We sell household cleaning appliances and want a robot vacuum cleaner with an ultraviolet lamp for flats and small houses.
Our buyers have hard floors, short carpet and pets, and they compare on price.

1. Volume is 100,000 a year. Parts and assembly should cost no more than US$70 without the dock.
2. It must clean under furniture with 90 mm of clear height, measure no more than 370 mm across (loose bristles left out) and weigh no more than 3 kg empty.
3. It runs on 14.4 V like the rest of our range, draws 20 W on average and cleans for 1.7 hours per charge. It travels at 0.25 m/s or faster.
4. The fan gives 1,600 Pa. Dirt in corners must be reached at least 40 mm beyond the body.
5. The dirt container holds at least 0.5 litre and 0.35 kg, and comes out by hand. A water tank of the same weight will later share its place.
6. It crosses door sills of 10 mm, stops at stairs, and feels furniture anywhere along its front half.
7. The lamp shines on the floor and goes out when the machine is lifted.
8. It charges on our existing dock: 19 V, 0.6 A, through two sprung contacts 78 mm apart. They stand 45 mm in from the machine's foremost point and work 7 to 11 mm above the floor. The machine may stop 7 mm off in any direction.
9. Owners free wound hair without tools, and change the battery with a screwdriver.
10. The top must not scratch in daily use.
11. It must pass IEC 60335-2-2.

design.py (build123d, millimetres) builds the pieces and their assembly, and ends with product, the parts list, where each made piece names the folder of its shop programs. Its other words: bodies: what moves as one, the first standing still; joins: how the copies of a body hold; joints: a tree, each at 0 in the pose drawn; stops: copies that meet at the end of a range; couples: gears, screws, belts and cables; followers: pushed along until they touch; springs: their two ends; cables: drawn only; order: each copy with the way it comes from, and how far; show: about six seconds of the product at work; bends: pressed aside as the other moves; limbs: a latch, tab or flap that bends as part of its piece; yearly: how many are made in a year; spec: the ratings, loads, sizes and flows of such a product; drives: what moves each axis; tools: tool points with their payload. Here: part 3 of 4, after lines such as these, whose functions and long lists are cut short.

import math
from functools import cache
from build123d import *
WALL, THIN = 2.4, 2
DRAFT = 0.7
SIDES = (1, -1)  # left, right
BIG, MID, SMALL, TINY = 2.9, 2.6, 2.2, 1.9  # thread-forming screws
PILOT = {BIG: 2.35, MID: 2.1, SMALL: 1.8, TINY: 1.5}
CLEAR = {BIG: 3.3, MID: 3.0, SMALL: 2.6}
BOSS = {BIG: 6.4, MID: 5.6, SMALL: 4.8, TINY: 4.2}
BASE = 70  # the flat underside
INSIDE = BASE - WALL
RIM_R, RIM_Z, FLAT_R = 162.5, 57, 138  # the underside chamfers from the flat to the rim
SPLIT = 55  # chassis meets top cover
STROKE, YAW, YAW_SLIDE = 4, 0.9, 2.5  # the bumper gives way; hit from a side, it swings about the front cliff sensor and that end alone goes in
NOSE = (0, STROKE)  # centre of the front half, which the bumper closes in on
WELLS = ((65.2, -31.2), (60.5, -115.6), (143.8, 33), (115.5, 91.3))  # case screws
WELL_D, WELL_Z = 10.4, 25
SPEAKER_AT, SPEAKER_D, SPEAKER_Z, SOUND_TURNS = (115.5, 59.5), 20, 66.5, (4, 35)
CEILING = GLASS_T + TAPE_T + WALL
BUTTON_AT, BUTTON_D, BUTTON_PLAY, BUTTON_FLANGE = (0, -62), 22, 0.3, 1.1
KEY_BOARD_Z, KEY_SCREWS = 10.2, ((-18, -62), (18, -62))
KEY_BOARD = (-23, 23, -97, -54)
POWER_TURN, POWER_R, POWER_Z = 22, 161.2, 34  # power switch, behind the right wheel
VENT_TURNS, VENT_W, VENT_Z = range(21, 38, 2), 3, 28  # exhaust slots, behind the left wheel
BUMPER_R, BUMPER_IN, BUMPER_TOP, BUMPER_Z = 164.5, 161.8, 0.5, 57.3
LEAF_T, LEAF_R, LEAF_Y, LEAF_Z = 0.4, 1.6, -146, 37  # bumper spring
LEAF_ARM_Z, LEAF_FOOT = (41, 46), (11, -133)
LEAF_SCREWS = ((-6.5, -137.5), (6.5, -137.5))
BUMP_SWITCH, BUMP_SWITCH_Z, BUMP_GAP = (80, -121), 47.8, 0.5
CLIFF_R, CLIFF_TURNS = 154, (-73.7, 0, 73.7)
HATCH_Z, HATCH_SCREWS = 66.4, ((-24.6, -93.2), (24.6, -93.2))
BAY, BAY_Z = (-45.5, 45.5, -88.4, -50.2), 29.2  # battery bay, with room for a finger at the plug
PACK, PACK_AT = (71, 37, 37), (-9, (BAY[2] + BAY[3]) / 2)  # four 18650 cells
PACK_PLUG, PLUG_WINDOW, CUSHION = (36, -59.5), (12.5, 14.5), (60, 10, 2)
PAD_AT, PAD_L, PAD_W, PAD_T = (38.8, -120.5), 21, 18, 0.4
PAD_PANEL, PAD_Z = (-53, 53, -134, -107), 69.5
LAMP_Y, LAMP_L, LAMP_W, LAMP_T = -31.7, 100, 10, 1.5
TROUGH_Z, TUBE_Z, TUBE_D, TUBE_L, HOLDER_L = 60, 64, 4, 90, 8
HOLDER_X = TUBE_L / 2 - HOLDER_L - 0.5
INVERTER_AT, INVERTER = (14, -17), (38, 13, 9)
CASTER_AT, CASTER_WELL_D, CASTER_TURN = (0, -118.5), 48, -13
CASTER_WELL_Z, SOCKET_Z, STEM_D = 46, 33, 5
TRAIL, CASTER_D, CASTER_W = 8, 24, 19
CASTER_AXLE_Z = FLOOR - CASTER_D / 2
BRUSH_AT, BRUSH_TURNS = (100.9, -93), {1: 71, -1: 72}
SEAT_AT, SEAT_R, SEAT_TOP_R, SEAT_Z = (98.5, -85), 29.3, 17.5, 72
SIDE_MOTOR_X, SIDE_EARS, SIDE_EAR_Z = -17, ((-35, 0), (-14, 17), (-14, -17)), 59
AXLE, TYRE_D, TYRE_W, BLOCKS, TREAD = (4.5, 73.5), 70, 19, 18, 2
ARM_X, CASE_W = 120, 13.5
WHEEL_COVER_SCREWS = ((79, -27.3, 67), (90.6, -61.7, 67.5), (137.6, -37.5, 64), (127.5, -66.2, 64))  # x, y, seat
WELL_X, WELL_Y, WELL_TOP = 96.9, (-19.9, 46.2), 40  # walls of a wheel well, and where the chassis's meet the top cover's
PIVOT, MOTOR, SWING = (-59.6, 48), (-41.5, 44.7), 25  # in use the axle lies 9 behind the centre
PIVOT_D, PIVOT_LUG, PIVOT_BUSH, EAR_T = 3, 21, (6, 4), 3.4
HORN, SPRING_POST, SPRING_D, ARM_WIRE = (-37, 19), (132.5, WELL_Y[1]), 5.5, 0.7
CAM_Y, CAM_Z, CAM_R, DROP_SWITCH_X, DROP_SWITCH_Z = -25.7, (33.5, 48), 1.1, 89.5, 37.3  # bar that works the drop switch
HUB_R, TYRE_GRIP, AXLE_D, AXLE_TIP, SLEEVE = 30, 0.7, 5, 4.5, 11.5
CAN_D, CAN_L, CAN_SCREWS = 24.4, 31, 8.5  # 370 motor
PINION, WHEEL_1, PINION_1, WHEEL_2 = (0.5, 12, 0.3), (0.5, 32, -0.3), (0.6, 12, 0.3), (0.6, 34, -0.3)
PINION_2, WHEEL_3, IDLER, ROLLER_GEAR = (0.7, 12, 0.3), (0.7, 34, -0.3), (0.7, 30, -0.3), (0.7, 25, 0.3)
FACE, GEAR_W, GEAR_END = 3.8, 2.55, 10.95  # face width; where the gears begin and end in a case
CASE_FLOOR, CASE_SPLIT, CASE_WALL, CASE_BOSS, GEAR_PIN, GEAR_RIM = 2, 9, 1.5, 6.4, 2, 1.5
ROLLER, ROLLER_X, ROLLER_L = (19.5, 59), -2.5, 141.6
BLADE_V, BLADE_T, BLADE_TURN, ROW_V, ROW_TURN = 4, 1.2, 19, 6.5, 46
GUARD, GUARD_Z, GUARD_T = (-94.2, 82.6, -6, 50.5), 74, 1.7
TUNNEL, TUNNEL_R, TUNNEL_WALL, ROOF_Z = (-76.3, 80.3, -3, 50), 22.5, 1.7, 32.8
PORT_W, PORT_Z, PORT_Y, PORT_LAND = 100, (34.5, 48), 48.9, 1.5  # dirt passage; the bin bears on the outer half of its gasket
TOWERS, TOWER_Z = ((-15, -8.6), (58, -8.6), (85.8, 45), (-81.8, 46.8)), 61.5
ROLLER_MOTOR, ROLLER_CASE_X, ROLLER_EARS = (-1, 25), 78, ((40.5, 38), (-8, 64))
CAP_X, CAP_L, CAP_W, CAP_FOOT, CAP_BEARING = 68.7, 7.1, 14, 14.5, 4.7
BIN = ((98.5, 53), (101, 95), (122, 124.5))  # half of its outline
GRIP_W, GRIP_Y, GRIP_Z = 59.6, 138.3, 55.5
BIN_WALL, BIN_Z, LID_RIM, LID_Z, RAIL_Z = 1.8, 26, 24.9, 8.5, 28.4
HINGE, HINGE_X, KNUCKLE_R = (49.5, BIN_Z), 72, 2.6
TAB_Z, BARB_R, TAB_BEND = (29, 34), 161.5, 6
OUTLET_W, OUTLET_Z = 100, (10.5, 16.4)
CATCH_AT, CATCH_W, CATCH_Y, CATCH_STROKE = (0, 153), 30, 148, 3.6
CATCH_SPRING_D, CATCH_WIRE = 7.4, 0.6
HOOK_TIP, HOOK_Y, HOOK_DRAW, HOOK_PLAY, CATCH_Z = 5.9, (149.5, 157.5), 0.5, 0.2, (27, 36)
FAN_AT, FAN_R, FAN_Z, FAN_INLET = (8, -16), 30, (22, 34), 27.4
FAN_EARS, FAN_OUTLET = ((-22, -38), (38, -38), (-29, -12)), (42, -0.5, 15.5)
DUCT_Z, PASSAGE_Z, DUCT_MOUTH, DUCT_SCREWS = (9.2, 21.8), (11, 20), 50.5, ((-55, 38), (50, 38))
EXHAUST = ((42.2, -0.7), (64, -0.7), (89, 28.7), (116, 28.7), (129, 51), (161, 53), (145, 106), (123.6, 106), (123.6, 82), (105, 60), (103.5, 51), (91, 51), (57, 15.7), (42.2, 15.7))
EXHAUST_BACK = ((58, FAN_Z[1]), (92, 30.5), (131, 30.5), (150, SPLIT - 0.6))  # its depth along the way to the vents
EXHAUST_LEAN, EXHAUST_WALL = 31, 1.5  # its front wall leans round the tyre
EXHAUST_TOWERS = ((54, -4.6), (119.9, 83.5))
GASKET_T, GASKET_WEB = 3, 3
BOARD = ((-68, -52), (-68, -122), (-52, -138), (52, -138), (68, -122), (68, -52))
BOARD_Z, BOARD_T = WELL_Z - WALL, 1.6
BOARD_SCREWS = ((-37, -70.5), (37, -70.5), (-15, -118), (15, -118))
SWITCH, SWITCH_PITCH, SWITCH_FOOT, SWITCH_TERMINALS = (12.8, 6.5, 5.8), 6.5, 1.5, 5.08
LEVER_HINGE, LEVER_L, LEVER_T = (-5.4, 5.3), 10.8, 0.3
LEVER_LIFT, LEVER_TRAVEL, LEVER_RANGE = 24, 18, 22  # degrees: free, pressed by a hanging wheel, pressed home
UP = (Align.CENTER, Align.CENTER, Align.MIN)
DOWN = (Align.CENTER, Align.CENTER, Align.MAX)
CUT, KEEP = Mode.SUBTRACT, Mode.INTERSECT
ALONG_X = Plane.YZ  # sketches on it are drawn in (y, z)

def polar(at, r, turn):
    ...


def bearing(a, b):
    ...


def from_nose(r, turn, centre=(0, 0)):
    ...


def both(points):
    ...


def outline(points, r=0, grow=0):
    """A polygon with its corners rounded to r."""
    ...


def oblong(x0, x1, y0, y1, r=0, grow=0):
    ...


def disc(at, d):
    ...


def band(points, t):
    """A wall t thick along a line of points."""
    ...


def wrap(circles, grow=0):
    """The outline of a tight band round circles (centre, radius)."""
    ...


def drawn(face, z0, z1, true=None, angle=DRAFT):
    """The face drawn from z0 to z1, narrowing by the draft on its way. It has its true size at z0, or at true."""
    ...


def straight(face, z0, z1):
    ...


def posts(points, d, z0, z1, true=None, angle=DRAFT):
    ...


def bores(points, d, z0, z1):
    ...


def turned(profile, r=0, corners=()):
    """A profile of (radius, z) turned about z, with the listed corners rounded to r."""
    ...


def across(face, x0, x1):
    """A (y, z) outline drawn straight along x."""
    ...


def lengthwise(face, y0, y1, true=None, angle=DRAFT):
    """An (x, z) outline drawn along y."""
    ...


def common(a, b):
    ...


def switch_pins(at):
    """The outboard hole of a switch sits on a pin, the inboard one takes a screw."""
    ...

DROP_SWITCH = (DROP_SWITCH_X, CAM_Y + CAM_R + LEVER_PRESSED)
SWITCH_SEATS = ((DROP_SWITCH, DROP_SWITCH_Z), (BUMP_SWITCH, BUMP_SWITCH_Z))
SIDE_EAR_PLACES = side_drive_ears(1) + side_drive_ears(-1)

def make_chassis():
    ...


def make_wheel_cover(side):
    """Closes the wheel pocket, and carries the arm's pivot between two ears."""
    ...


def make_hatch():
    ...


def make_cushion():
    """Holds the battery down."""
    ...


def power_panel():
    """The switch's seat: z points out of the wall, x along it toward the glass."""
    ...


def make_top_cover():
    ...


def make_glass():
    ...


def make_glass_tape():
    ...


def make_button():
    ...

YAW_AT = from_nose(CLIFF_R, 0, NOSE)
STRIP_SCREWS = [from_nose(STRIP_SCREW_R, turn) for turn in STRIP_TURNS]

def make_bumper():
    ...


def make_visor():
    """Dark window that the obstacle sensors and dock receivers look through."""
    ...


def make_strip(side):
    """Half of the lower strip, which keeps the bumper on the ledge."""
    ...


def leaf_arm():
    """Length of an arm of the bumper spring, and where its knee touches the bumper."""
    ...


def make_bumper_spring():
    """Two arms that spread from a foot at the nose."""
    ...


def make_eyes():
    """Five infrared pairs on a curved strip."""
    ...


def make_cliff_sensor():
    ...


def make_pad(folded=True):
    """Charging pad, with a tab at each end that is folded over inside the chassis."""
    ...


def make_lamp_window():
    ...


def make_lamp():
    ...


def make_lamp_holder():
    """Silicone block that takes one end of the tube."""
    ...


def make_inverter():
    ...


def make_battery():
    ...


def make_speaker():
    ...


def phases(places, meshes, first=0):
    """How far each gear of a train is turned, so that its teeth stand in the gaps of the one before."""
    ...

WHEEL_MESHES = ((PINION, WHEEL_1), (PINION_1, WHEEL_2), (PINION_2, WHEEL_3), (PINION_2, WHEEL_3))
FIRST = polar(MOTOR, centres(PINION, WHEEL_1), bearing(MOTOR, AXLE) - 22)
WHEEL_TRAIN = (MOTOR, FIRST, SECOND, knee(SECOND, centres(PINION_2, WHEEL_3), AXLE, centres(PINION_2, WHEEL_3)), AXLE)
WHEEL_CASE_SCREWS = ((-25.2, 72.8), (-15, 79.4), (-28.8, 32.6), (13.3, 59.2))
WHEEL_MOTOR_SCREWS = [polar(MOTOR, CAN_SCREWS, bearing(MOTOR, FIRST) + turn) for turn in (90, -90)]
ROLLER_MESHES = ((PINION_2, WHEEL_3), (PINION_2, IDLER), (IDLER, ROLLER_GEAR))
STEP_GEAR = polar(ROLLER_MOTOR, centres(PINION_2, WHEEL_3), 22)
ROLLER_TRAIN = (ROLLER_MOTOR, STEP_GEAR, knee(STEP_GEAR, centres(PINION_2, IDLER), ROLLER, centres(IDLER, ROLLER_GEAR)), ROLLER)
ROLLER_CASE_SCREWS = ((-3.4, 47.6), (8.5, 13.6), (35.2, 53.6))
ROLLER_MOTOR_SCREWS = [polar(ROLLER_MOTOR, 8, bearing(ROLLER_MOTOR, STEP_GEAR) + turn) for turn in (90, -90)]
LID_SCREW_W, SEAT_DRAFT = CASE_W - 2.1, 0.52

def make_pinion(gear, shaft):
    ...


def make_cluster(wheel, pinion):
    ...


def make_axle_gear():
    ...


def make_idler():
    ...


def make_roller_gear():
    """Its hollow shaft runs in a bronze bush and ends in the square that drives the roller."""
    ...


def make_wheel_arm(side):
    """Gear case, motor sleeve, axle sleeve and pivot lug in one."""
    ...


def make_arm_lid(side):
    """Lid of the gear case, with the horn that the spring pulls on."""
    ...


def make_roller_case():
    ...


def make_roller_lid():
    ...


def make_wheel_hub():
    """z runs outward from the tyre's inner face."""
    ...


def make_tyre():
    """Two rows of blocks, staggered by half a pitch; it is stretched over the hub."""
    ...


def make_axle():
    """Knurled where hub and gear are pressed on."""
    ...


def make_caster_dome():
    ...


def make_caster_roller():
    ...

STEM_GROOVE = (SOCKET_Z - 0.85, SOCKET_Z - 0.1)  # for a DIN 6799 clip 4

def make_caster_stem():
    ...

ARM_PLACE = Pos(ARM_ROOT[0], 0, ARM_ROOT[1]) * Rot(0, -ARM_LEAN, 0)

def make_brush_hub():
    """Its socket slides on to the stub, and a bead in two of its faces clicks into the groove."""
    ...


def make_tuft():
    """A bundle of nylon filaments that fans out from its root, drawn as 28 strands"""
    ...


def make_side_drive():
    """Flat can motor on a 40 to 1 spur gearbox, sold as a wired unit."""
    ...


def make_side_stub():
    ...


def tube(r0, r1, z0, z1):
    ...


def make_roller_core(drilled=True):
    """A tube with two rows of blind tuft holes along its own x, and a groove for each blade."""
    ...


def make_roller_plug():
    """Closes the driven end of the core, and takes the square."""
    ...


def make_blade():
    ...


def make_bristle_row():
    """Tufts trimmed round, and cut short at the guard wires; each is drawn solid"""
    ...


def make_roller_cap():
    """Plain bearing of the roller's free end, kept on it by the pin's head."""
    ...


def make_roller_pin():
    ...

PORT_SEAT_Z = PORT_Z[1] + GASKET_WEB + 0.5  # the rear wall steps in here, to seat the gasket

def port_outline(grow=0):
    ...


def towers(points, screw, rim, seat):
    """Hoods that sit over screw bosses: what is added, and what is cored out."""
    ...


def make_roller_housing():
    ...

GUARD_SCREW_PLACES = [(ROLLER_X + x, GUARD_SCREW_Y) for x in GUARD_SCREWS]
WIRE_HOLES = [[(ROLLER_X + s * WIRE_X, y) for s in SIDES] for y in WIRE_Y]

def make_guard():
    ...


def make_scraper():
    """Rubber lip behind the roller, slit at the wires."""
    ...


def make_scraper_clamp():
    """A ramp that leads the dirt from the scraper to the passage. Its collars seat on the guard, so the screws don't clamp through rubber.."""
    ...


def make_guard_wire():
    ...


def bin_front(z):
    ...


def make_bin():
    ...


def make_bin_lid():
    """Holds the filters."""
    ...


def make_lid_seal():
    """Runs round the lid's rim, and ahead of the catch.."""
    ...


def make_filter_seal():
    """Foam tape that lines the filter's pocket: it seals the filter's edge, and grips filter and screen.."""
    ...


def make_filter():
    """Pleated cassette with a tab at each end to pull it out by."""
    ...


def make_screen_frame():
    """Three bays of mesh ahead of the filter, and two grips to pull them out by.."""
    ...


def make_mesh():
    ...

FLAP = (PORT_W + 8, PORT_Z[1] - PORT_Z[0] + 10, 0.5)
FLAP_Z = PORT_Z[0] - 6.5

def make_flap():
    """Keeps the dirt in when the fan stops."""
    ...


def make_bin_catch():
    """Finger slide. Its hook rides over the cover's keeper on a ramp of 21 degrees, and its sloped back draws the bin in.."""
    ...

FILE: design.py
# ---------------------------------------------------------------- fan and ducts

@cache
def make_fan():
    (top, bottom), (x, y0, y1), centre = FAN_Z, FAN_OUTLET, (FAN_AT[0], FAN_AT[1] + 1.5)
    scroll = lambda inset: [disc(centre, 2 * (FAN_R - inset)), oblong(FAN_AT[0], x + inset, y0 + inset, y1 - inset - 0.05)]
    with BuildPart() as fan:
        add([straight(face, top, bottom) for face in scroll(0)])
        add([straight(wrap([(ear, 3.6), (centre, 12)]), bottom - 2, bottom) for ear in FAN_EARS])
        add(bores([FAN_AT], 26, bottom - 1, bottom + 13))  # motor
        add([straight(face, top + 1.2, bottom - 1.5) for face in scroll(1.4)], mode=CUT)
        add([*bores([FAN_AT], FAN_INLET, top - 1, top + 2), *bores(FAN_EARS, CLEAR[MID], top, bottom + 1), *bores([FAN_AT], 3.06, bottom - 3, bottom + 9)], mode=CUT)
    return fan.part


@cache
def make_impeller():
    top, bottom, r = FAN_Z[0] + 2.2, FAN_Z[1] - 2, 26
    with BuildPart() as impeller:
        add([tube(FAN_INLET / 2 - 1, r, top, top + 0.8), *bores([(0, 0)], 2 * r, bottom - 1, bottom), *bores([(0, 0)], 7, bottom - 4, bottom), *bores([(0, 0)], 3, bottom - 1, FAN_Z[1] + 8.95)])
        with PolarLocations(0, 9):
            add(straight(band([polar((0, 0), 13.5, 0), polar((0, 0), 19, 24), polar((0, 0), r - 0.8, 44)], 0.9), top + 0.4, bottom - 0.5))
    return impeller.part


def duct_plan(grow, y):
    half = OUTLET_W / 2 - 4
    return wrap([(FAN_AT, 17.5), ((ROLLER_X - half, y), 4), ((ROLLER_X + half, y), 4)], grow)


def passage_outline(grow=0):
    return oblong(ROLLER_X - OUTLET_W / 2, ROLLER_X + OUTLET_W / 2, *PASSAGE_Z, 1.5, grow)


def duct_room():
    """Inside of the suction duct; it narrows to the front every way."""
    (z0, z1), taper = PASSAGE_Z, 0.0095
    side_view = outline([(DUCT_MOUTH + reach, z + way * reach * taper) for reach, z, way in ((20, z0, -1), (-90, z0, -1), (-90, z1, 1), (20, z1, 1))])
    return common(across(side_view, -70, 70), straight(duct_plan(0, DUCT_MOUTH + 4), 0, 30))[0]


@cache
def make_suction_duct():
    top, bottom = DUCT_Z
    with BuildPart() as duct:
        add(drawn(duct_plan(1.8, DUCT_MOUTH + 4), bottom, top))
        add([straight(wrap([((x, y), 3.8), ((ROLLER_X + (x - ROLLER_X) * 0.7, y), 6)]), bottom - 1.8, bottom) for x, y in DUCT_SCREWS])
        add(lengthwise(passage_outline(GASKET_WEB), DUCT_MOUTH - 1.8, DUCT_MOUTH, angle=0))
        add(bores([FAN_AT], FAN_INLET - 0.2, bottom - 1, bottom + 1.8))
        add([straight(oblong(-70, 70, DUCT_MOUTH, 80), 0, 30), duct_room(), *posts([FAN_AT], FAN_INLET - 2.6, 30, top + 5, true=bottom), *bores(DUCT_SCREWS, CLEAR[MID], 0, 30)], mode=CUT)
    return duct.part


def exhaust_form(inset=0):
    """The exhaust duct as a solid; inset, it is the passage, which runs out at both ends and at the top."""
    way, (_, front) = sum(VENT_TURNS) / len(VENT_TURNS), EXHAUST[2]
    points = [(x - 3 * inset * (x == EXHAUST[0][0]), y) for x, y in EXHAUST]
    back = [(0, FAN_Z[1]), *EXHAUST_BACK, (200, EXHAUST_BACK[-1][1])]
    side_view = outline([(200, 0), (0, 0), *((x + 0.4 * inset * (x > 100), z - inset) for x, z in back)])
    lean = math.radians(EXHAUST_LEAN)
    y = front + inset / math.cos(lean)
    tyre_side = outline([(0, CEILING - 2), (y - 2 * math.tan(lean), CEILING - 2), (y + 28 * math.tan(lean), CEILING + 28), (0, CEILING + 28)])
    with BuildPart() as form:
        add(drawn(outline(points, grow=-inset), CEILING - inset, SPLIT, true=CEILING))
        add(Rot(0, 0, way) * lengthwise(side_view, -80, 80, angle=0), mode=KEEP)
        add(drawn(oblong(WELL_X + 1.4 - inset, EXHAUST[4][0], -10, 60), 40, 0, true=CEILING, angle=1) & across(tyre_side, 80, 140), mode=CUT)
        add(drawn(disc((0, 0), 2 * (RIM_R - WALL - 0.2 + 2 * inset)), SPLIT, 0), mode=KEEP)
    return form.part


@cache
def make_exhaust_duct():
    """A channel under the top cover, from the fan to the vents; its fin closes the left wheel's well."""
    hoods, hollows = towers(EXHAUST_TOWERS, SMALL, CEILING, KEY_BOARD_Z)
    with BuildPart() as duct:
        add([exhaust_form(), *hoods])
        add(drawn(band([(WELL_X, EXHAUST[2][1] + 0.4), (WELL_X, WELL_Y[1]), (ARM_X + 4, WELL_Y[1])], 1.5), EXHAUST_BACK[1][1] - 0.7, WELL_TOP - 0.3))
        add([exhaust_form(EXHAUST_WALL), *hollows], mode=CUT)
    return duct.part


@cache
def make_gasket(inlet):
    opening = port_outline if inlet else passage_outline
    with BuildPart() as gasket:
        extrude(opening(GASKET_WEB), GASKET_T, dir=(0, 0, 1))
        extrude(opening(), GASKET_T, dir=(0, 0, 1), mode=CUT)
    return gasket.part


# ---------------------------------------------------------------- boards

def on_board(points):
    """Boards lie with their parts toward the top cover, so their x runs the other way."""
    return [(-x, y) for x, y in points]


BOARD_PASS_D = BOSS[BIG] + 2


@cache
def make_main_board():
    with BuildPart() as board:
        with BuildSketch():
            add(outline(BOARD))
            with Locations(*on_board(BOARD_SCREWS)):
                Circle(CLEAR[SMALL] / 2, mode=CUT)
            with Locations(*both(WELLS[1:2])):
                Circle(BOARD_PASS_D / 2, mode=CUT)
        extrude(amount=BOARD_T)
    return board.part


@cache
def make_key_board():
    with BuildPart() as board:
        with BuildSketch():
            add(oblong(*KEY_BOARD))
            with Locations(*KEY_SCREWS):
                Circle(CLEAR[SMALL] / 2, mode=CUT)
        extrude(amount=BOARD_T)
    return board.part


# ---------------------------------------------------------------- standard and bought parts

HEADS = {BIG: (5.5, 2.4), MID: (4.9, 2.16), SMALL: (4.2, 1.83), TINY: (3.6, 1.58), 3: (5.6, 2.4), 2.5: (5, 2.1)}
WASHER_T, CAN_THREAD = 0.5, 3.8


@cache
def make_screw(d, length):
    """Cross-recessed pan head; thread-forming sizes have a point."""
    head, high = HEADS[d]
    point = (0.1 * d, 0.8 * d) if d in PILOT else (0.38 * d, 0.12 * d)
    with BuildPart() as screw:
        add(turned([(0, -length), (point[0], -length), (d / 2, point[1] - length), (d / 2, 0), (head / 2, 0), (head / 2, high * 0.55), (head * 0.33, high), (0, high)]))
        with Locations((0, 0, high)):
            Box(head * 0.55, d * 0.22, high, mode=CUT)
            Box(d * 0.22, head * 0.55, high, mode=CUT)
    return screw.part


@cache
def make_pin(d, length):
    """A grooved pin is drawn smooth"""
    with BuildPart() as pin:
        Cylinder(d / 2, length, align=UP)
        chamfer(pin.edges().filter_by(GeomType.CIRCLE), d / 10)
    return pin.part


@cache
def make_washer():
    with BuildPart() as washer:
        add(tube(1.6, 3.5, 0, WASHER_T))
    return washer.part


@cache
def make_bush(bore, outside, length):
    with BuildPart() as bush:
        add(tube(bore / 2, outside / 2, 0, length))
        chamfer(bush.edges().filter_by(GeomType.CIRCLE), 0.2)
    return bush.part


@cache
def make_clip():
    with BuildPart() as clip:
        with BuildSketch():
            Circle(4.5)
            Circle(2, mode=CUT)
            Polygon((0, -1.67), (1.6, -1.67), (4.6, -2.4), (4.6, 2.4), (1.6, 1.67), (0, 1.67), align=None, mode=CUT)
        extrude(amount=0.7)
    return clip.part


@cache
def make_coil(outside, wire, length):
    """Drawn as a tube"""
    with BuildPart() as coil:
        add(tube(outside / 2 - wire, outside / 2, 0, length))
    return coil.part


@cache
def make_arm_spring(length):
    """It has a loop at each end; its coils are drawn as a tube"""
    r = (SPRING_D - ARM_WIRE) / 2
    with BuildPart() as spring:
        add([tube(r - ARM_WIRE / 2, r + ARM_WIRE / 2, SPRING_D - 0.6, length - SPRING_D + 0.6), *bores([(-r, 0)], ARM_WIRE * 0.7, r, length - r)])
        with Locations((0, 0, SPRING_D / 2), (0, 0, length - SPRING_D / 2)):
            Torus(r, ARM_WIRE / 2, rotation=(90, 0, 0))
    return spring.part


@cache
def make_wheel_motor():
    """370 can with a Hall board on its tail."""
    with BuildPart() as motor:
        Cylinder(CAN_D / 2, CAN_L, align=DOWN)
        chamfer(motor.edges().filter_by(GeomType.CIRCLE), 0.6)
        Cylinder(3.25, 1.7, align=UP)
        add([*bores([(0, 0)], 7, -CAN_L - 2, -CAN_L + 1), *bores([(0, 0)], CAN_D - 1, -CAN_L - 3, -CAN_L - 1.8), straight(oblong(-6, 6, -11.5, -8), -CAN_L - 7, -CAN_L - 2)])
        add([*bores([(0, 0)], 2.06, -CAN_L - 4, 3), *bores([(s * CAN_SCREWS, 0) for s in SIDES], 3, -CAN_THREAD, 1)], mode=CUT)
    return motor.part


@cache
def make_wheel_rotor():
    with BuildPart() as rotor:
        add([*bores([(0, 0)], 2, -CAN_L - 5, GEAR_W + FACE + 0.6), *bores([(0, 0)], 13, -CAN_L - 6.5, -CAN_L - 3.1)])  # shaft and magnet disc
    return rotor.part


@cache
def make_roller_motor():
    """385 can."""
    with BuildPart() as motor:
        Cylinder(13.85, 32.3, align=DOWN)
        chamfer(motor.faces().sort_by(Axis.Z)[-1].edges(), 0.6)
        Cylinder(13.35, 37.8, align=DOWN)
        Cylinder(5, 40.3, align=DOWN)
        Cylinder(5, 2, align=UP)
        with Locations((-9.1, 0, -37.8), (9.1, 0, -37.8)):
            Box(0.4, 2.8, 5, align=DOWN)
        add([*bores([(0, 0)], 2.34, -3, 3), *bores([(-8, 0), (8, 0)], 2.5, -CAN_THREAD, 1)], mode=CUT)
    return motor.part


@cache
def make_roller_rotor():
    with BuildPart() as rotor:
        add(Pos(0, 0, -2.95) * make_pin(2.3, GEAR_END + 2.5))
    return rotor.part


@cache
def make_switch_case():
    length, height, thick = SWITCH
    with BuildPart() as case:
        with Locations((0, height / 2 - SWITCH_FOOT, 0)):
            Box(length, height, thick)
        chamfer(case.edges().filter_by(Axis.Z), 0.4)
        with Locations((0, -SWITCH_FOOT - 1.75, 0)), GridLocations(SWITCH_TERMINALS, 0, 3, 1):
            Box(0.5, 3.5, 1.2)
        add([*bores(switch_pins((0, 0)), 2, -thick, thick), *bores([LEVER_HINGE], 1.3, -1.7, 1.7), straight(oblong(-2.6, 0.2, 2.4, 6), -0.85, 0.85)], mode=CUT)
    return case.part


@cache
def make_switch_lever():
    with BuildPart() as lever:
        with Locations(Pos(*LEVER_HINGE) * Rot(0, 0, LEVER_LIFT)):
            Cylinder(0.6, 3.2)
            with Locations((LEVER_L / 2, 0, 0)):
                Box(LEVER_L, LEVER_T, 3.2)
            with Locations((3.9, -1.3, 0)):
                Cylinder(0.8, 2.6, rotation=(90, 0, 0))  # plunger
    return lever.part


@cache
def make_key_switch():
    with BuildPart() as body:
        Box(6, 6, 3.5, align=UP)
        with GridLocations(7.4, 4.5, 2, 2):
            Box(1.6, 0.7, 0.3, align=UP)
        with Locations((0, 0, 3.5)):
            Cylinder(1.8, 2.2, mode=CUT)
    return body.part


@cache
def make_key_plunger():
    with BuildPart() as plunger:
        with Locations((0, 0, 2.7)):
            Cylinder(1.75, 1.6, align=UP)
    return plunger.part


@cache
def make_power_switch():
    with BuildPart() as housing:
        add(straight(oblong(-7.5, 7.5, -5.25, 5.25, 1), 0, 1.5))
        Box(13.2, 8.2, 10.5, align=DOWN)
        with BuildSketch(Plane.XZ):  # snap wedges
            Polygon((6.5, -2), (7.3, -2.4), (6.5, -6.8), align=None)
            mirror(about=Plane.YZ)
        extrude(amount=1.9, both=True)
        with Locations((0, 0, -10.5), (5, 0, -10.5)):
            Box(0.8, 2.8, 6, align=DOWN)
        add([straight(oblong(-5.6, 5.6, -3.4, 3.4), -4, 3), lengthwise(disc((0, 0.75), 1.3), -3.85, 3.85, angle=0)], mode=CUT)
    return housing.part


@cache
def make_power_rocker():
    with BuildPart() as rocker:
        with Locations(Pos(0, 0, 0.75) * Rot(0, -11, 0)):
            add(lengthwise(outline([(0, 1.05), (5, 2), (5.2, 0), (4.6, -2), (-4.6, -2), (-5.2, 0), (-5, 2)]), -3.25, 3.25, angle=0))
            Cylinder(0.6, 7.6, rotation=(90, 0, 0))
    return rocker.part


# ---------------------------------------------------------------- places

TURNED_OVER = Rot(180, 0, 0)


def on_case(side, x, at, w, turn=0, inward=False):
    """A place in a gear case whose inner face lies at x. The piece's z points outward, or inward."""
    return Pos(side * (x + w), *at) * ALONG_X.location * Rot(0, 0, turn) * (TURNED_OVER if (side < 0) != inward else Location())


def on_arm(side, at, w, turn=0, inward=False):
    return on_case(side, ARM_X, at, w, turn, inward)


def on_roller_case(at, w, turn=0, inward=False):
    return on_case(-1, ROLLER_CASE_X, at, w, turn, inward)


def from_below(points, z):
    """Screws that are driven from the underside."""
    return [Pos(x, y, z) for x, y in points]


def from_above(points, z):
    """Screws that are driven from the open top."""
    return [Pos(x, y, z) * TURNED_OVER for x, y in points]


def switch_place(side, at, z):
    """Its lever faces the nose, with the tip outboard."""
    return Pos(side * at[0], at[1], z - SWITCH[2] / 2) * (TURNED_OVER if side > 0 else Rot(0, 0, 180))


def spot(place, *point):
    return [round(v, 3) for v in (place * Pos(*point)).position]

WHEEL_TURNS = phases(WHEEL_TRAIN, WHEEL_MESHES)
ROLLER_TURNS = phases(ROLLER_TRAIN[::-1], [mesh[::-1] for mesh in ROLLER_MESHES[::-1]], 90 - BLADE_TURN + ROW_TURN)[::-1]
ROLLER_PLACE = Pos(ROLLER_X - ROLLER_L / 2, *ROLLER) * ALONG_X.location * Rot(0, 0, ROLLER_TURNS[-1])
CASTER_PLACE = Pos(*CASTER_AT) * Rot(0, 0, CASTER_TURN)
CASTER_AXLE = CASTER_PLACE * Pos(0, TRAIL, CASTER_AXLE_Z) * Rot(0, 90, 0)
BRUSH_PLACES = {s: Pos(s * BRUSH_AT[0], BRUSH_AT[1]) * Rot(0, 0, BRUSH_TURNS[s]) for s in SIDES}
FLAP_PLACE = Pos(ROLLER_X, bin_front(FLAP_Z) + BIN_WALL + FLAP[2], FLAP_Z) * Rot(90 - DRAFT, 0, 0)
SPRING_Y = (HORN[0] + 0.45, SPRING_POST[1] + MID / 2 + ARM_WIRE)
CATCH_SPRING_Z = (CATCH_Z[0] + 2, GRIP_Z - BIN_WALL)
TYRE_W0 = -TYRE_W - 1

if __name__ == "__main__":
    pressed = Pos(*LEVER_HINGE) * Rot(0, 0, -LEVER_TRAVEL) * Pos(-LEVER_HINGE[0], -LEVER_HINGE[1])
    case_turn = bearing(MOTOR, FIRST)
    board_side = Rot(0, 180, 0)
    assembly = Compound(children=[
        Location() * make_chassis(),  # Chassis-1
        Location() * make_top_cover(),  # Top cover-1
        *[place * make_screw(BIG, 9.5) for place in from_below(both(WELLS), WELL_Z)],  # Body screw
        Location() * make_glass(),  # Top glass-1
        Location() * make_glass_tape(),  # Glass tape-1
        Pos(*BUTTON_AT) * make_button(),  # Button-1
        Pos(0, 0, KEY_BOARD_Z + BOARD_T) * board_side * make_key_board(),  # Key board-1
        Pos(*BUTTON_AT, KEY_BOARD_Z) * TURNED_OVER * make_key_switch(),  # Key switch-1
        Pos(*BUTTON_AT, KEY_BOARD_Z) * TURNED_OVER * make_key_plunger(),  # Key plunger-1
        *[place * make_screw(SMALL, 6.5) for place in from_below(KEY_SCREWS, KEY_BOARD_Z + BOARD_T)],  # Key board screw
        power_panel() * make_power_switch(),  # Power switch-1
        power_panel() * make_power_rocker(),  # Power rocker-1
        Pos(0, 0, BOARD_Z) * board_side * make_main_board(),  # Main board-1
        *[place * make_screw(SMALL, 6.5) for place in from_above(BOARD_SCREWS, BOARD_Z - BOARD_T)],  # Board screw
        Pos(*PACK_AT, BAY_Z + PACK[2] / 2) * make_battery(),  # Battery-1
        Pos(*PACK_AT, INSIDE - CUSHION[2]) * make_cushion(),  # Battery cushion-1
        Location() * make_hatch(),  # Battery hatch-1
        *[place * make_screw(MID, 8) for place in from_below(HATCH_SCREWS, HATCH_Z + 1.3)],  # Hatch screw
        *[Pos(x, y, PAD_Z) * make_pad() for x, y in both([PAD_AT])],  # Charging pad
        *[Pos(*from_nose(CLIFF_R, turn, NOSE)) * Rot(0, 0, turn) * make_cliff_sensor() for turn in CLIFF_TURNS],  # Cliff sensor
        Pos(0, LAMP_Y, BASE - 0.05) * make_lamp_window(),  # Lamp window-1
        Pos(0, LAMP_Y, TUBE_Z) * make_lamp(),  # Lamp-1
        *[Pos(s * HOLDER_X, LAMP_Y, TUBE_Z) * Rot(0, s * 90, 0) * make_lamp_holder() for s in SIDES],  # Lamp holder
        Pos(*INVERTER_AT, INSIDE) * TURNED_OVER * make_inverter(),  # Lamp driver-1
        Pos(*SPEAKER_AT, SPEAKER_Z) * TURNED_OVER * make_speaker(),  # Speaker-1

        Location() * make_bumper(),  # Bumper-1
        Location() * make_visor(),  # Bumper window-1
        Location() * make_eyes(),  # Obstacle sensors-1
        Location() * make_strip(1),  # Left strip-1
        Location() * make_strip(-1),  # Right strip-1
        *[place * make_screw(SMALL, 6.5) for place in from_below(both(STRIP_SCREWS), BUMPER_Z + 1.3)],  # Strip screw
        Location() * make_bumper_spring(),  # Bumper spring-1
        *[place * make_screw(SMALL, 6.5) for place in from_above(LEAF_SCREWS, LEAF_Z - LEAF_T)],  # Leaf screw
        *[switch_place(s, BUMP_SWITCH, BUMP_SWITCH_Z) * make_switch_case() for s in SIDES],  # Bumper switch
        *[switch_place(s, BUMP_SWITCH, BUMP_SWITCH_Z) * make_switch_lever() for s in SIDES],  # Bumper switch lever

        Location() * make_wheel_cover(1),  # Left wheel cover-1
        Location() * make_wheel_cover(-1),  # Right wheel cover-1
        *[Pos(*place) * make_screw(MID, 8) for place in both(WHEEL_COVER_SCREWS)],  # Wheel cover screw
        *[on_arm(s, PIVOT, -PIVOT_LUG - 3.5) * make_pin(PIVOT_D, 28) for s in SIDES],  # Pivot pin
        *[on_arm(s, PIVOT, w) * make_bush(PIVOT_D + 0.02, *PIVOT_BUSH) for s in SIDES for w in (-PIVOT_LUG, -PIVOT_BUSH[1])],  # Pivot bush
        Pos(ARM_X, 0, 0) * ALONG_X.location * make_wheel_arm(1),  # Left arm-1
        Pos(-ARM_X, 0, 0) * ALONG_X.location * make_wheel_arm(-1),  # Right arm-1
        Pos(ARM_X, 0, 0) * ALONG_X.location * make_arm_lid(1),  # Left arm lid-1
        Pos(-ARM_X, 0, 0) * ALONG_X.location * make_arm_lid(-1),  # Right arm lid-1
        *[on_arm(s, at, LID_SCREW_W) * make_screw(SMALL, 8) for s in SIDES for at in WHEEL_CASE_SCREWS],  # Arm screw
        *[on_arm(s, MOTOR, 0, case_turn - s * 90) * make_wheel_motor() for s in SIDES],  # Wheel motor
        *[on_arm(s, MOTOR, 0) * make_wheel_rotor() for s in SIDES],  # Wheel rotor
        *[on_arm(s, at, CASE_FLOOR) * make_screw(3, 5) for s in SIDES for at in WHEEL_MOTOR_SCREWS],  # Wheel motor screw
        *[on_arm(s, MOTOR, GEAR_W, WHEEL_TURNS[0]) * make_pinion(PINION, 2) for s in SIDES],  # Wheel pinion
        *[on_arm(s, WHEEL_TRAIN[1], GEAR_W, WHEEL_TURNS[1]) * make_cluster(WHEEL_1, PINION_1) for s in SIDES],  # First gear
        *[on_arm(s, WHEEL_TRAIN[2], GEAR_END, WHEEL_TURNS[2], True) * make_cluster(WHEEL_2, PINION_2) for s in SIDES],  # Second gear
        *[on_arm(s, WHEEL_TRAIN[3], GEAR_W, WHEEL_TURNS[3]) * make_cluster(WHEEL_3, PINION_2) for s in SIDES],  # Third gear
        *[on_arm(s, AXLE, GEAR_END, WHEEL_TURNS[4], True) * make_axle_gear() for s in SIDES],  # Axle gear
        *[on_arm(s, at, 0.75) * make_pin(GEAR_PIN, 12) for s in SIDES for at in WHEEL_TRAIN[1:4]],  # Gear pin
        *[on_arm(s, AXLE, w) * make_bush(AXLE_D, 9, 5) for s in SIDES for w in (-SLEEVE, CASE_FLOOR - 5)],  # Axle bush
        *[on_arm(s, AXLE, TYRE_W0 + 1.5) * make_axle() for s in SIDES],  # Axle
        *[on_arm(s, AXLE, TYRE_W0) * make_wheel_hub() for s in SIDES],  # Wheel hub
        *[on_arm(s, AXLE, TYRE_W0) * make_tyre() for s in SIDES],  # Tyre
        *[Pos(s * SPRING_POST[0], SPRING_Y[0], HORN[1]) * Rot(-90, 0, 0) * make_arm_spring(SPRING_Y[1] - SPRING_Y[0]) for s in SIDES],  # Arm spring
        *[place * make_screw(MID, 8) for place in from_above(both([SPRING_POST]), HORN[1] - ARM_WIRE / 2)],  # Spring screw
        *[switch_place(s, DROP_SWITCH, DROP_SWITCH_Z) * make_switch_case() for s in SIDES],  # Drop switch
        *[switch_place(s, DROP_SWITCH, DROP_SWITCH_Z) * pressed * make_switch_lever() for s in SIDES],  # Drop switch lever
        *[place * make_screw(TINY, 10) for at, z in SWITCH_SEATS for place in from_above(both(switch_pins(at)[1:]), z - SWITCH[2])],  # Switch screw

        CASTER_PLACE * make_caster_dome(),  # Caster dome-1
        CASTER_PLACE * make_caster_stem(),  # Caster stem-1
        Pos(*CASTER_AT, STEM_GROOVE[0] + 0.025) * Rot(0, 0, 90) * make_clip(),  # Caster clip-1
        CASTER_AXLE * make_caster_roller(),  # Caster roller-1
        CASTER_AXLE * Pos(0, 0, -12) * make_pin(2, 24),  # Caster axle-1

        *[Pos(s * BRUSH_AT[0], BRUSH_AT[1]) * Rot(0, 0, 90 - s * 90) * make_side_drive() for s in SIDES],  # Side drive
        *[BRUSH_PLACES[s] * make_side_stub() for s in SIDES],  # Side drive stub
        *[place * make_screw(MID, 8) for place in from_above(SIDE_EAR_PLACES, SIDE_EAR_Z - 2)],  # Side drive screw
        *[BRUSH_PLACES[s] * make_brush_hub() for s in SIDES],  # Brush hub
        *[BRUSH_PLACES[s] * Rot(0, 0, turn) * ARM_PLACE * make_tuft() for s in SIDES for turn in (0, 120, 240)],  # Brush tuft

        Location() * make_roller_housing(),  # Roller housing-1
        *[place * make_screw(MID, 8) for place in from_above(TOWERS, TOWER_Z - 1.8)],  # Housing screw
        Pos(-ROLLER_CASE_X, 0, 0) * ALONG_X.location * make_roller_case(),  # Roller gear case-1
        Pos(-ROLLER_CASE_X, 0, 0) * ALONG_X.location * make_roller_lid(),  # Roller gear lid-1
        *[on_roller_case(at, LID_SCREW_W) * make_screw(SMALL, 8) for at in ROLLER_CASE_SCREWS],  # Gear lid screw
        *[on_roller_case(at, CASE_FLOOR) * make_screw(SMALL, 8) for at in ROLLER_EARS],  # Gear case screw
        on_roller_case(ROLLER_MOTOR, 0, bearing(ROLLER_MOTOR, STEP_GEAR) + 90) * make_roller_motor(),  # Roller motor-1
        on_roller_case(ROLLER_MOTOR, 0) * make_roller_rotor(),  # Roller rotor-1
        *[on_roller_case(at, CASE_FLOOR) * make_screw(2.5, 5) for at in ROLLER_MOTOR_SCREWS],  # Roller motor screw
        on_roller_case(ROLLER_MOTOR, GEAR_W, ROLLER_TURNS[0]) * make_pinion(PINION_2, 2.3),  # Roller pinion-1
        on_roller_case(STEP_GEAR, GEAR_W, ROLLER_TURNS[1]) * make_cluster(WHEEL_3, PINION_2),  # Third gear-3
        on_roller_case(ROLLER_TRAIN[2], GEAR_END, ROLLER_TURNS[2], True) * make_idler(),  # Idler gear-1
        on_roller_case(ROLLER, GEAR_END, ROLLER_TURNS[3], True) * make_roller_gear(),  # Roller gear-1
        *[on_roller_case(at, 0.75) * make_pin(GEAR_PIN, 12) for at in ROLLER_TRAIN[1:3]],  # Gear pin
        on_roller_case(ROLLER, -4) * make_bush(6, 10, 6),  # Roller bush-1
        ROLLER_PLACE * make_roller_core(),  # Roller core-1
        ROLLER_PLACE * make_roller_plug(),  # Roller plug-1
        *[ROLLER_PLACE * Rot(0, 0, turn - ROW_TURN) * make_blade() for turn in (0, 180)],  # Roller blade
        *[ROLLER_PLACE * Rot(0, 0, turn) * make_bristle_row() for turn in (0, 180)],  # Bristle row
        Pos(CAP_X + CAP_BEARING + 0.4, *ROLLER) * ALONG_X.location * make_roller_pin(),  # Roller pin-1
        Pos(CAP_X, *ROLLER) * ALONG_X.location * make_roller_cap(),  # Roller cap-1
        Location() * make_guard(),  # Roller guard-1
        Location() * make_scraper(),  # Scraper-1
        Location() * make_scraper_clamp(),  # Scraper clamp-1
        *[place * make_screw(SMALL, 6.5) for place in from_below(GUARD_SCREW_PLACES, GUARD_Z - 0.5)],  # Guard screw
        *[Pos(x, 0, 0) * make_guard_wire() for x, _ in WIRE_HOLES[0]],  # Guard wire
        Pos(0, PORT_Y + TUNNEL_WALL + GASKET_T, PORT_SEAT_Z) * Rot(90 - DRAFT, 0, 0) * Pos(0, -PORT_SEAT_Z, 0) * make_gasket(True),  # Inlet gasket-1

        Location() * make_fan(),  # Fan-1
        Pos(*FAN_AT) * make_impeller(),  # Fan impeller-1
        *[place * make_screw(MID, 8) for place in from_above(FAN_EARS, FAN_Z[1] - 2)],  # Fan screw
        Location() * make_suction_duct(),  # Suction duct-1
        *[place * make_screw(MID, 8) for place in from_above(DUCT_SCREWS, DUCT_Z[1] - 1.8)],  # Duct screw
        Pos(0, DUCT_MOUTH + GASKET_T, 0) * Rot(90, 0, 0) * make_gasket(False),  # Outlet gasket-1
        Location() * make_exhaust_duct(),  # Exhaust duct-1
        *[place * make_screw(SMALL, 6.5) for place in from_below(EXHAUST_TOWERS, KEY_BOARD_Z + 1.8)],  # Exhaust screw

        Location() * make_bin(),  # Bin-1
        Location() * make_bin_lid(),  # Bin lid-1
        *[on_case(s, HINGE_X, HINGE, -10) * make_pin(2, 20) for s in SIDES],  # Hinge pin
        Location() * make_lid_seal(),  # Lid seal-1
        Location() * make_filter_seal(),  # Filter seal-1
        Location() * make_filter(),  # Filter-1
        Location() * make_screen_frame(),  # Screen frame-1
        Location() * make_mesh(),  # Screen mesh-1
        FLAP_PLACE * make_flap(),  # Inlet flap-1
        Location() * make_bin_catch(),  # Bin catch-1
        Pos(*CATCH_AT, CATCH_SPRING_Z[0]) * make_coil(CATCH_SPRING_D, CATCH_WIRE, CATCH_SPRING_Z[1] - CATCH_SPRING_Z[0]),  # Catch spring-1
        Pos(*CATCH_AT, GRIP_Z) * make_washer(),  # Catch washer-1
        Pos(*CATCH_AT, GRIP_Z + WASHER_T) * make_screw(MID, 8),  # Catch screw-1
    ])


# ---------------------------------------------------------------- product

BLACK, GLOSS, YELLOW, ORANGE = "#2b2f35 plastic", "#1d2025 plastic", "#f0b020 plastic", "#dd4a1c plastic"
SMOKED, GREY, NATURAL = "#474b5c translucent plastic", "#9a9a94 plastic", "#ecebe2 plastic"
POM = "acetal (POM)"
HAND = {1: "left", -1: "right"}
X, Y, Z = [1, 0, 0], [0, 1, 0], [0, 0, 1]
DOWNWARD = [0, 0, -1]
BIN_PULL = 135


def made(material, finish, *names, **more):
    return {name: {"folder": name.lower().replace(" ", "_"), "material": material, "finish": finish, **more} for name in names}


def bought(what, *names, **more):
    return {name: {"bought": what, **more} for name in names}


def unit(what, material, **parts):
    """The parts of one bought unit: name = (finish, grams)."""
    return {name.replace("_", " "): {"bought": what, "material": material, "finish": finish, "grams": grams} for name, (finish, grams) in parts.items()}


def copies(name, count, first=1):
    return [f"{name}-{k}" for k in range(first, first + count)]


def of_side(side, name, count=1):
    """The left copies of a piece come first."""
    return copies(name, count, 1 if side > 0 else count + 1)


def one(side, name):
    return of_side(side, name)[0]


def handed(side, name):
    return f"{HAND[side].capitalize()} {name}-1"


def tapped(d, pitch, x):
    return [{"male": False, "d": d, "pitch": pitch, "from": [s * x, 0, 0], "to": [s * x, 0, -CAN_THREAD]} for s in SIDES]


def hinge(name, on, at, axis, **more):
    return {"name": name, "type": "hinge", "on": on, "moves": name, "at": list(at), "axis": axis, **more}


def slide(name, on, at, axis, travel, **more):
    return {"name": name, "type": "slide", "on": on, "moves": name, "at": list(at), "axis": axis, "range": [0, travel], **more}


def put(names, way=None, travel=30, **more):
    return {"put": [names] if isinstance(names, str) else names, **({"from": list(way), "travel": travel} if way else {}), **more}


pieces = {
    **made("ABS", BLACK, "Chassis", "Top cover", "Battery hatch", "Left wheel cover", "Right wheel cover", "Bumper", "Left strip", "Right strip", "Roller housing", "Scraper clamp"),
    **made("ABS", GLOSS, "Left arm", "Right arm", "Left arm lid", "Right arm lid", "Roller gear case", "Wheel hub"),
    **made("ABS", GREY, "Button", "Suction duct", "Exhaust duct"),
    **made("ABS", YELLOW, "Roller guard"),
    **made("ABS", ORANGE, "Roller core", "Roller plug"),
    **made("TPU", "#e4e8e2 plastic", "Brush hub"),
    **made("ABS", "#6f9cc4 plastic", "Screen frame"),
    **made("PC", SMOKED, "Bin", "Bin lid"),
    **made("PC", "#14141a plastic", "Bumper window"),
    **made(POM, NATURAL, "Wheel pinion", "Second gear", "Axle gear", "Roller pinion", "Idler gear"),
    **made(POM, GLOSS, "Caster dome", "Roller cap", "Roller gear lid"),
    **made(POM, YELLOW, "Bin catch"),
    **made("PA6", NATURAL, "First gear", "Third gear", "Roller gear"),
    **made("PA6", "#24262a plastic", "Caster roller"),
    **made("TPE", "#232528 rubber", "Tyre"),
    **made("rubber NR", "#e0531f rubber", "Roller blade"),
    **made("rubber NR", "black rubber", "Scraper"),
    **made("silicone", "white rubber", "Lamp holder"),
    **made("rubber EPDM", "#55585e rubber", "Inlet flap", flexible=True),
    **made("foam", "black foam", "Inlet gasket", "Outlet gasket", "Battery cushion"),
    **made("cold-heading steel C10C", "zinc steel", "Axle", "Caster stem"),
    **made("brass C260", "nickel", "Charging pad", set=True),
    **made("stainless spring steel 301", "stainless steel", "Bumper spring", flexible=True),
    **made("stainless steel 304", "stainless steel", "Guard wire", "Catch spring"),
    **made("spring steel", "steel", "Arm spring"),
    **made("FR4", "green", "Main board", "Key board"),
    **bought("TAPPING 2.9x9.5", "Body screw"),
    **bought("TAPPING 2.6x8", "Hatch screw", "Wheel cover screw", "Spring screw", "Side drive screw", "Housing screw", "Fan screw", "Duct screw", "Catch screw"),
    **bought("TAPPING 2.2x6.5", "Key board screw", "Board screw", "Strip screw", "Leaf screw", "Guard screw", "Exhaust screw"),
    **bought("TAPPING 1.9x10", "Switch screw"),
    **bought("TAPPING 2.2x8", "Arm screw", "Gear lid screw", "Gear case screw"),
    **bought("ISO7045 M3x5", "Wheel motor screw"), **bought("ISO7045 M2.5x5", "Roller motor screw"),  # both with thread locker
    **bought("ISO2338 2x12", "Gear pin"), **bought("ISO2338 2x24", "Caster axle"), **bought("DIN6799 4", "Caster clip"), **bought("ISO7089 M3", "Catch washer"),
    **unit("grooved pin 2 x 20, knurled at one end", "steel", Hinge_pin=("steel", 0.5)),
    **unit("round-head grooved pin 3 x 12, knurled at its point", "steel", Roller_pin=("steel", 0.8)),
    **unit("grooved pin 3 x 28, knurled at one end", "steel", Pivot_pin=("steel", 1.5)),
    **unit("sintered bronze bush 3 x 6 x 4", "sintered bronze", Pivot_bush=("bronze", 0.6)),
    **unit("double-sided acrylic foam tape 12 x 0.6, cut to length", "foam", Glass_tape=("black foam", 4)),
    **unit("self-adhesive foam strip 1.5 x 1.5, cut to length", "foam", Lid_seal=("black foam", 0.2)),
    **unit("self-adhesive foam tape 5 x 2, cut to length", "foam", Filter_seal=("black foam", 0.5)),
    **unit("sintered bronze bush 5 x 9 x 5", "sintered bronze", Axle_bush=("bronze", 1.5)),
    **unit("sintered bronze bush 6 x 10 x 6", "sintered bronze", Roller_bush=("bronze", 2)),
    **unit("brushed DC motor 370 with knurled shaft, 12 V, 6000 rpm, 2.5 mN m, with Hall encoder", "steel", Wheel_motor=("zinc steel", 48), Wheel_rotor=("steel", 4)),
    **unit("brushed DC motor 385 with short knurled shaft, 12 V, 9500 rpm", "steel", Roller_motor=("zinc steel", 75), Roller_rotor=("steel", 0.5)),
    **unit("side brush gear motor 12 V 1 W, 40:1, 150 rpm, 0.04 N m", "acetal and steel", Side_drive=(NATURAL, 43), Side_drive_stub=("steel", 2)),
    **unit("brushless suction motor with centrifugal fan, 14.4 V 15 W, 18000 rpm, 1600 Pa", "PBT and steel", Fan=(GLOSS, 120), Fan_impeller=(GREY, 8)),
    **unit("wired changeover lever microswitch 13 x 6, gold contacts, stroke 4, trips at 1.5", "pbt", Bumper_switch=("black plastic", 0.5), Bumper_switch_lever=("stainless steel", 0.1),
           Drop_switch=("black plastic", 0.5), Drop_switch_lever=("stainless steel", 0.1)),
    **unit("tactile switch 6 x 6 x 4.3, surface mount, 1.6 N", "pa66", Key_switch=("black plastic", 0.2), Key_plunger=("black plastic", 0.02)),
    **unit("rectangular rocker switch 15 x 10.5, cut-out 13.5 x 8.5, 1-pole, 6 A", "pa66", Power_switch=("black plastic", 1.4), Power_rocker=("black plastic", 0.5)),
    **unit("lithium-ion battery pack 4S1P 18650, 14.4 V 2600 mAh, with protection board and thermistor", "steel cells", Battery=("#2f6fb8 plastic", 195)),
    **unit("infrared cliff sensor 3.3 V, emitter and receiver in a housing", "PC", Cliff_sensor=("#30323a plastic", 2)),
    **unit("infrared obstacle sensor strip 3.3 V, five pairs and two dock receivers", "FR4 and PC", Obstacle_sensors=("black plastic", 9)),
    **unit("cold-cathode ultraviolet lamp 4 x 90, 1.5 W", "quartz glass", Lamp=("white", 2)),
    **unit("cold-cathode lamp driver 14.4 V 2 W", "FR4 and ferrite", Lamp_driver=("green", 8)),
    **unit("quartz glass pane 100 x 10 x 1.5, diamond pattern", "glass", Lamp_window=("#a9b4b2 frosted glass", 3)),
    **unit("toughened glass disc 300 x 3, printed black behind but for three lamp spots", "glass", Top_glass=("black glass", 527)),
    **unit("wired voice loudspeaker 20 x 3.4, 8 ohm, 0.5 W", "steel", Speaker=("zinc steel", 2.5)),
    **unit("pleated HEPA filter cassette 120 x 56 x 6 with pull tabs", "paper", Filter=("white", 12)),
    **unit("polyester filter mesh, 80 mesh", "fabric", Screen_mesh=("#c9cdd2 fabric", 0.6)),
    **bought("tuft of nylon bristles 0.15 x 60", "Brush tuft", material="nylon", finish="#7d858c plastic", grams=0.5, flexible=True),
    **bought("nylon bristles 0.12, a row of 39 tufts", "Bristle row", material="nylon", finish="#141414 plastic", grams=2.5),
}
pieces["Wheel motor"]["threads"] = tapped(3, 0.5, CAN_SCREWS)
pieces["Roller motor"]["threads"] = tapped(2.5, 0.45, 8)

bodies = {
    "frame": [],
    "bumper": ["Bumper-1", "Bumper window-1", "Obstacle sensors-1", "Left strip-1", "Right strip-1", *copies("Strip screw", 8)],
    "caster": ["Caster dome-1", "Caster stem-1", "Caster clip-1", "Caster axle-1"], "caster roller": ["Caster roller-1"],
    "roller": ["Roller core-1", "Roller plug-1", "Roller pin-1", "Roller gear-1", *copies("Roller blade", 2), *copies("Bristle row", 2)],
    "idler": ["Idler gear-1"], "step gear": ["Third gear-3"], "roller rotor": ["Roller rotor-1", "Roller pinion-1"],
    "fan": ["Fan impeller-1"], "button": ["Button-1", "Key plunger-1"], "rocker": ["Power rocker-1"],
    "bin": ["Bin-1", "Inlet flap-1", "Catch spring-1", *copies("Hinge pin", 2)], "catch": ["Bin catch-1", "Catch washer-1", "Catch screw-1"],
    "bin lid": ["Bin lid-1", "Filter-1", "Screen frame-1", "Screen mesh-1", "Lid seal-1", "Filter seal-1"],
}
joins = [
    ["Top glass-1", "Glass tape-1", "glue"], ["Glass tape-1", "Top cover-1", "glue"], ["Key switch-1", "Key board-1", "solder"], ["Power switch-1", "Top cover-1", "snap"],
    ["Lamp window-1", "Chassis-1", "glue"], ["Lamp driver-1", "Chassis-1", "glue"], ["Speaker-1", "Chassis-1", "glue"],
    *([name, "Chassis-1", "stake"] for name in copies("Charging pad", 2)),  # their tabs are folded over
    *([name, "Chassis-1", "snap"] for name in copies("Cliff sensor", 3)), ["Battery cushion-1", "Battery hatch-1", "glue"],
    *([name, "Lamp-1", "press"] for name in copies("Lamp holder", 2)),
    ["Bumper window-1", "Bumper-1", "glue"], ["Obstacle sensors-1", "Bumper window-1", "glue"],
    ["Caster stem-1", "Caster dome-1", "press"], ["Caster axle-1", "Caster dome-1", "snap"], ["Caster clip-1", "Caster stem-1", "snap"],
    ["Roller pinion-1", "Roller rotor-1", "press"], *([name, "Roller gear case-1", "press"] for name in ("Gear pin-7", "Gear pin-8", "Roller bush-1")),
    ["Roller plug-1", "Roller core-1", "glue"], ["Roller pin-1", "Roller core-1", "press"],
    *([name, "Roller core-1", "glue"] for name in copies("Roller blade", 2)),  # in their grooves
    *([name, "Roller core-1", "press"] for name in copies("Bristle row", 2)),  # each tuft is stapled against the floor of its hole
    *([name, "Roller guard-1", "glue"] for name in copies("Guard wire", 2)),  # their ends are hooked in and melted over
    ["Roller guard-1", "Roller housing-1", "snap"],
    ["Inlet gasket-1", "Roller housing-1", "glue"], ["Outlet gasket-1", "Suction duct-1", "glue"],
    ["Screen mesh-1", "Screen frame-1", "glue"],  # the frame is moulded round the mesh
    ["Inlet flap-1", "Bin-1", "glue"], *([name, "Bin-1", "press"] for name in copies("Hinge pin", 2)),
    ["Lid seal-1", "Bin lid-1", "glue"], ["Filter seal-1", "Bin lid-1", "glue"], ["Filter-1", "Filter seal-1", "press"], ["Screen frame-1", "Filter seal-1", "press"],
]
joints = [
    {"name": "bumper", "type": "turn-slide", "on": "frame", "moves": "bumper", "at": [*YAW_AT, RIM_Z], "axis": Y, "about": Z,
     "range": {"slide": [0, STROKE], "turn": [-YAW, YAW]}, "after": {"bumper.slide": YAW_SLIDE}},
    hinge("caster", "frame", (*CASTER_AT, CASTER_WELL_Z), Z, holds_by="load"),
    hinge("caster roller", "caster", spot(CASTER_AXLE, 0, 0, 0), [*polar((0, 0), 1, CASTER_TURN), 0]),
    hinge("roller", "frame", (ROLLER_X, *ROLLER), X),
    *(hinge(name, "frame", (-ROLLER_CASE_X - 6, *at), X) for name, at in zip(("roller rotor", "step gear", "idler"), ROLLER_TRAIN)),
    hinge("fan", "frame", (*FAN_AT, FAN_Z[1]), Z),
    slide("button", "frame", (*BUTTON_AT, CEILING), Z, 0.3, holds_by=["Key plunger-1", "Key switch-1"]),
    hinge("rocker", "frame", spot(power_panel(), 0, 0, 0.75), [*polar((0, 0), 1, 270 - POWER_TURN), 0], range=[0, 22], holds_by=["Power rocker-1", "Power switch-1"]),
    slide("bin", "frame", (0, BIN[0][1], RAIL_Z), Y, BIN_PULL, comes_out=True, after={"catch": CATCH_STROKE}, holds_by=["Bin catch-1", "Top cover-1"]),
    slide("catch", "bin", (*CATCH_AT, CATCH_Z[1]), Z, CATCH_STROKE),
    hinge("bin lid", "bin", (0, *HINGE), [-1, 0, 0], range=[0, 100], after={"catch": CATCH_STROKE, "bin": BIN_PULL, "left latch": TAB_BEND, "right latch": TAB_BEND},
          holds_by=["Bin lid-1", "Bin-1"]),  # by the barbs of its two latches, against the seal
]
couples = [
    {"follows": follower, "drive": drive, "ratio": -big[1] / small[1], "between": pair}
    for (small, big), follower, drive, pair in zip(ROLLER_MESHES, ("roller rotor", "step gear", "idler"), ("step gear", "idler", "roller"),
                                                   (["Roller pinion-1", "Third gear-3"], ["Third gear-3", "Idler gear-1"], ["Idler gear-1", "Roller gear-1"]))
][::-1]
drives = [
    {"joint": "roller", "by": ["Roller motor-1", "Roller rotor-1"], "rated": 0.04, "peak": 0.08, "speed": 7800},
    {"joint": "fan", "by": ["Fan-1", "Fan impeller-1"], "rated": 0.006, "peak": 0.01, "speed": 108000},
]
stops = [{"joint": "bumper.slide", "at": at, "between": [name, "Chassis-1"]} for at, name in ((0, "Left strip-1"), (STROKE, "Bumper-1"))]
stops += [{"joint": "bumper.turn", "at": s * YAW, "between": [handed(s, "strip"), "Chassis-1"]} for s in SIDES]
stops += [{"joint": "catch", "at": 0, "between": ["Catch washer-1", "Bin-1"]}, {"joint": "catch", "at": CATCH_STROKE, "between": ["Bin catch-1", "Bin-1"]}]
springs = [{"copy": "Catch spring-1", "from": ["catch", [*CATCH_AT, CATCH_SPRING_Z[0]]], "to": ["bin", [*CATCH_AT, CATCH_SPRING_Z[1]]]},
           {"copy": "Bumper spring-1", "from": ["frame", [0, LEAF_Y, sum(LEAF_ARM_Z) / 2]], "to": ["bumper", [*leaf_arm()[1], sum(LEAF_ARM_Z) / 2]]}]
followers, modules = [], []

for s in SIDES:
    hand, out, inward = HAND[s], [s, 0, 0], [-s, 0, 0]
    arm, lid, cover = handed(s, "arm"), handed(s, "arm lid"), handed(s, "wheel cover")
    gears = [one(s, name) for name in ("Wheel pinion", "First gear", "Second gear", "Third gear", "Axle gear")]
    train = [f"{hand} {name}" for name in ("rotor", "first gear", "second gear", "third gear", "wheel")]
    pins, bushes, tufts = of_side(s, "Gear pin", 3), of_side(s, "Axle bush", 2) + of_side(s, "Pivot bush", 2), of_side(s, "Brush tuft", 3)
    bodies |= {
        f"{hand} arm": [arm, lid, one(s, "Wheel motor"), *pins, *bushes, *of_side(s, "Arm screw", 4), *of_side(s, "Wheel motor screw", 2)],
        **{name: [gear] for name, gear in zip(train, gears)},
        f"{hand} brush": [one(s, "Brush hub"), one(s, "Side drive stub"), *tufts],
        f"{hand} drop lever": [one(s, "Drop switch lever")], f"{hand} bumper lever": [one(s, "Bumper switch lever")],
    }
    bodies[train[0]].append(one(s, "Wheel rotor"))
    bodies[train[-1]] += [one(s, name) for name in ("Axle", "Wheel hub", "Tyre")]
    joins += [[name, arm, "press"] for name in pins + bushes]
    joins += [[name, one(s, "Brush hub"), "glue"] for name in tufts]  # the arms are moulded over the tufts
    joins += [[one(s, a), one(s, b), "press"] for a, b in (("Wheel pinion", "Wheel rotor"), ("Axle gear", "Axle"), ("Wheel hub", "Axle"), ("Tyre", "Wheel hub"))]
    joins += [[one(s, "Pivot pin"), cover, "press"], [one(s, "Brush hub"), one(s, "Side drive stub"), "snap"]]
    joints += [
        hinge(f"{hand} arm", "frame", (s * ARM_X, *PIVOT), X, range=[-SWING, 0]),
        *(hinge(name, f"{hand} arm", (s * (ARM_X + 6), *at), X) for name, at in zip(train, WHEEL_TRAIN)),
        hinge(f"{hand} brush", "frame", (s * BRUSH_AT[0], BRUSH_AT[1], SEAT_Z), [0, 0, -s]),
        hinge(f"{hand} drop lever", "frame", spot(switch_place(s, DROP_SWITCH, DROP_SWITCH_Z), *LEVER_HINGE, 0), [0, 0, s], range=[-LEVER_TRAVEL, LEVER_RANGE - LEVER_TRAVEL]),
        hinge(f"{hand} bumper lever", "frame", spot(switch_place(s, BUMP_SWITCH, BUMP_SWITCH_Z), *LEVER_HINGE, 0), [0, 0, s], range=[0, LEVER_RANGE]),
    ]
    couples += [{"follows": train[k], "drive": train[k + 1], "ratio": -big[1] / small[1], "between": gears[k:k + 2]} for k, (small, big) in enumerate(WHEEL_MESHES)][::-1]
    drives += [
        {"joint": f"{hand} wheel", "by": [one(s, "Wheel motor"), one(s, "Wheel rotor")], "rated": 0.12, "peak": 0.3, "speed": 480},
        {"joint": f"{hand} brush", "by": [one(s, "Side drive"), one(s, "Side drive stub")], "rated": 0.02, "peak": 0.04, "speed": 900},
    ]
    stops += [{"joint": f"{hand} arm", "at": 0, "between": [arm, cover]}, {"joint": f"{hand} arm", "at": -SWING, "between": [arm, "Top cover-1"]}]
    springs.append({"copy": one(s, "Arm spring"), "from": [f"{hand} arm", [s * SPRING_POST[0], SPRING_Y[0], HORN[1]]], "to": ["frame", [s * SPRING_POST[0], SPRING_Y[1], HORN[1]]]})
    followers += [{"joint": f"{hand} drop lever", "between": [one(s, "Drop switch lever"), arm], "toward": -1},
                  {"joint": f"{hand} bumper lever", "between": [one(s, "Bumper switch lever"), "Bumper-1"], "toward": -1}]
    modules += [
        {"group": f"{hand} axle", "steps": [put(one(s, "Axle")), put(gears[4], out)]},
        {"group": f"{hand} tyre", "steps": [put(one(s, "Wheel hub")), put(one(s, "Tyre"), out)]},
        {"group": f"{hand} module", "steps": [
            put(arm), put(bushes[::2], inward), put(bushes[1::2], out), put(pins, out), put([one(s, "Wheel motor"), one(s, "Wheel rotor")], inward, 40),
            put(of_side(s, "Wheel motor screw", 2), out), *(put(gears[k], out) for k in (0, 1, 3, 2)), put(f"@{hand} axle", out, 40),
            put(lid, out), put(of_side(s, "Arm screw", 4), out), put(f"@{hand} tyre", inward, 50), put(cover, Z, 60), put(one(s, "Pivot pin"), inward, 40)]},
        {"group": f"{hand} side brush", "steps": [put(one(s, "Brush hub")), put(tufts, DOWNWARD, 15)]},
    ]

order = [
    *modules,
    {"group": "caster", "steps": [put("Caster dome-1"), put("Caster stem-1", Z, 50)]},
    {"group": "caster wheel", "steps": [put("Caster roller-1"), put("Caster axle-1", [*polar((0, 0), 1, CASTER_TURN), 0])]},
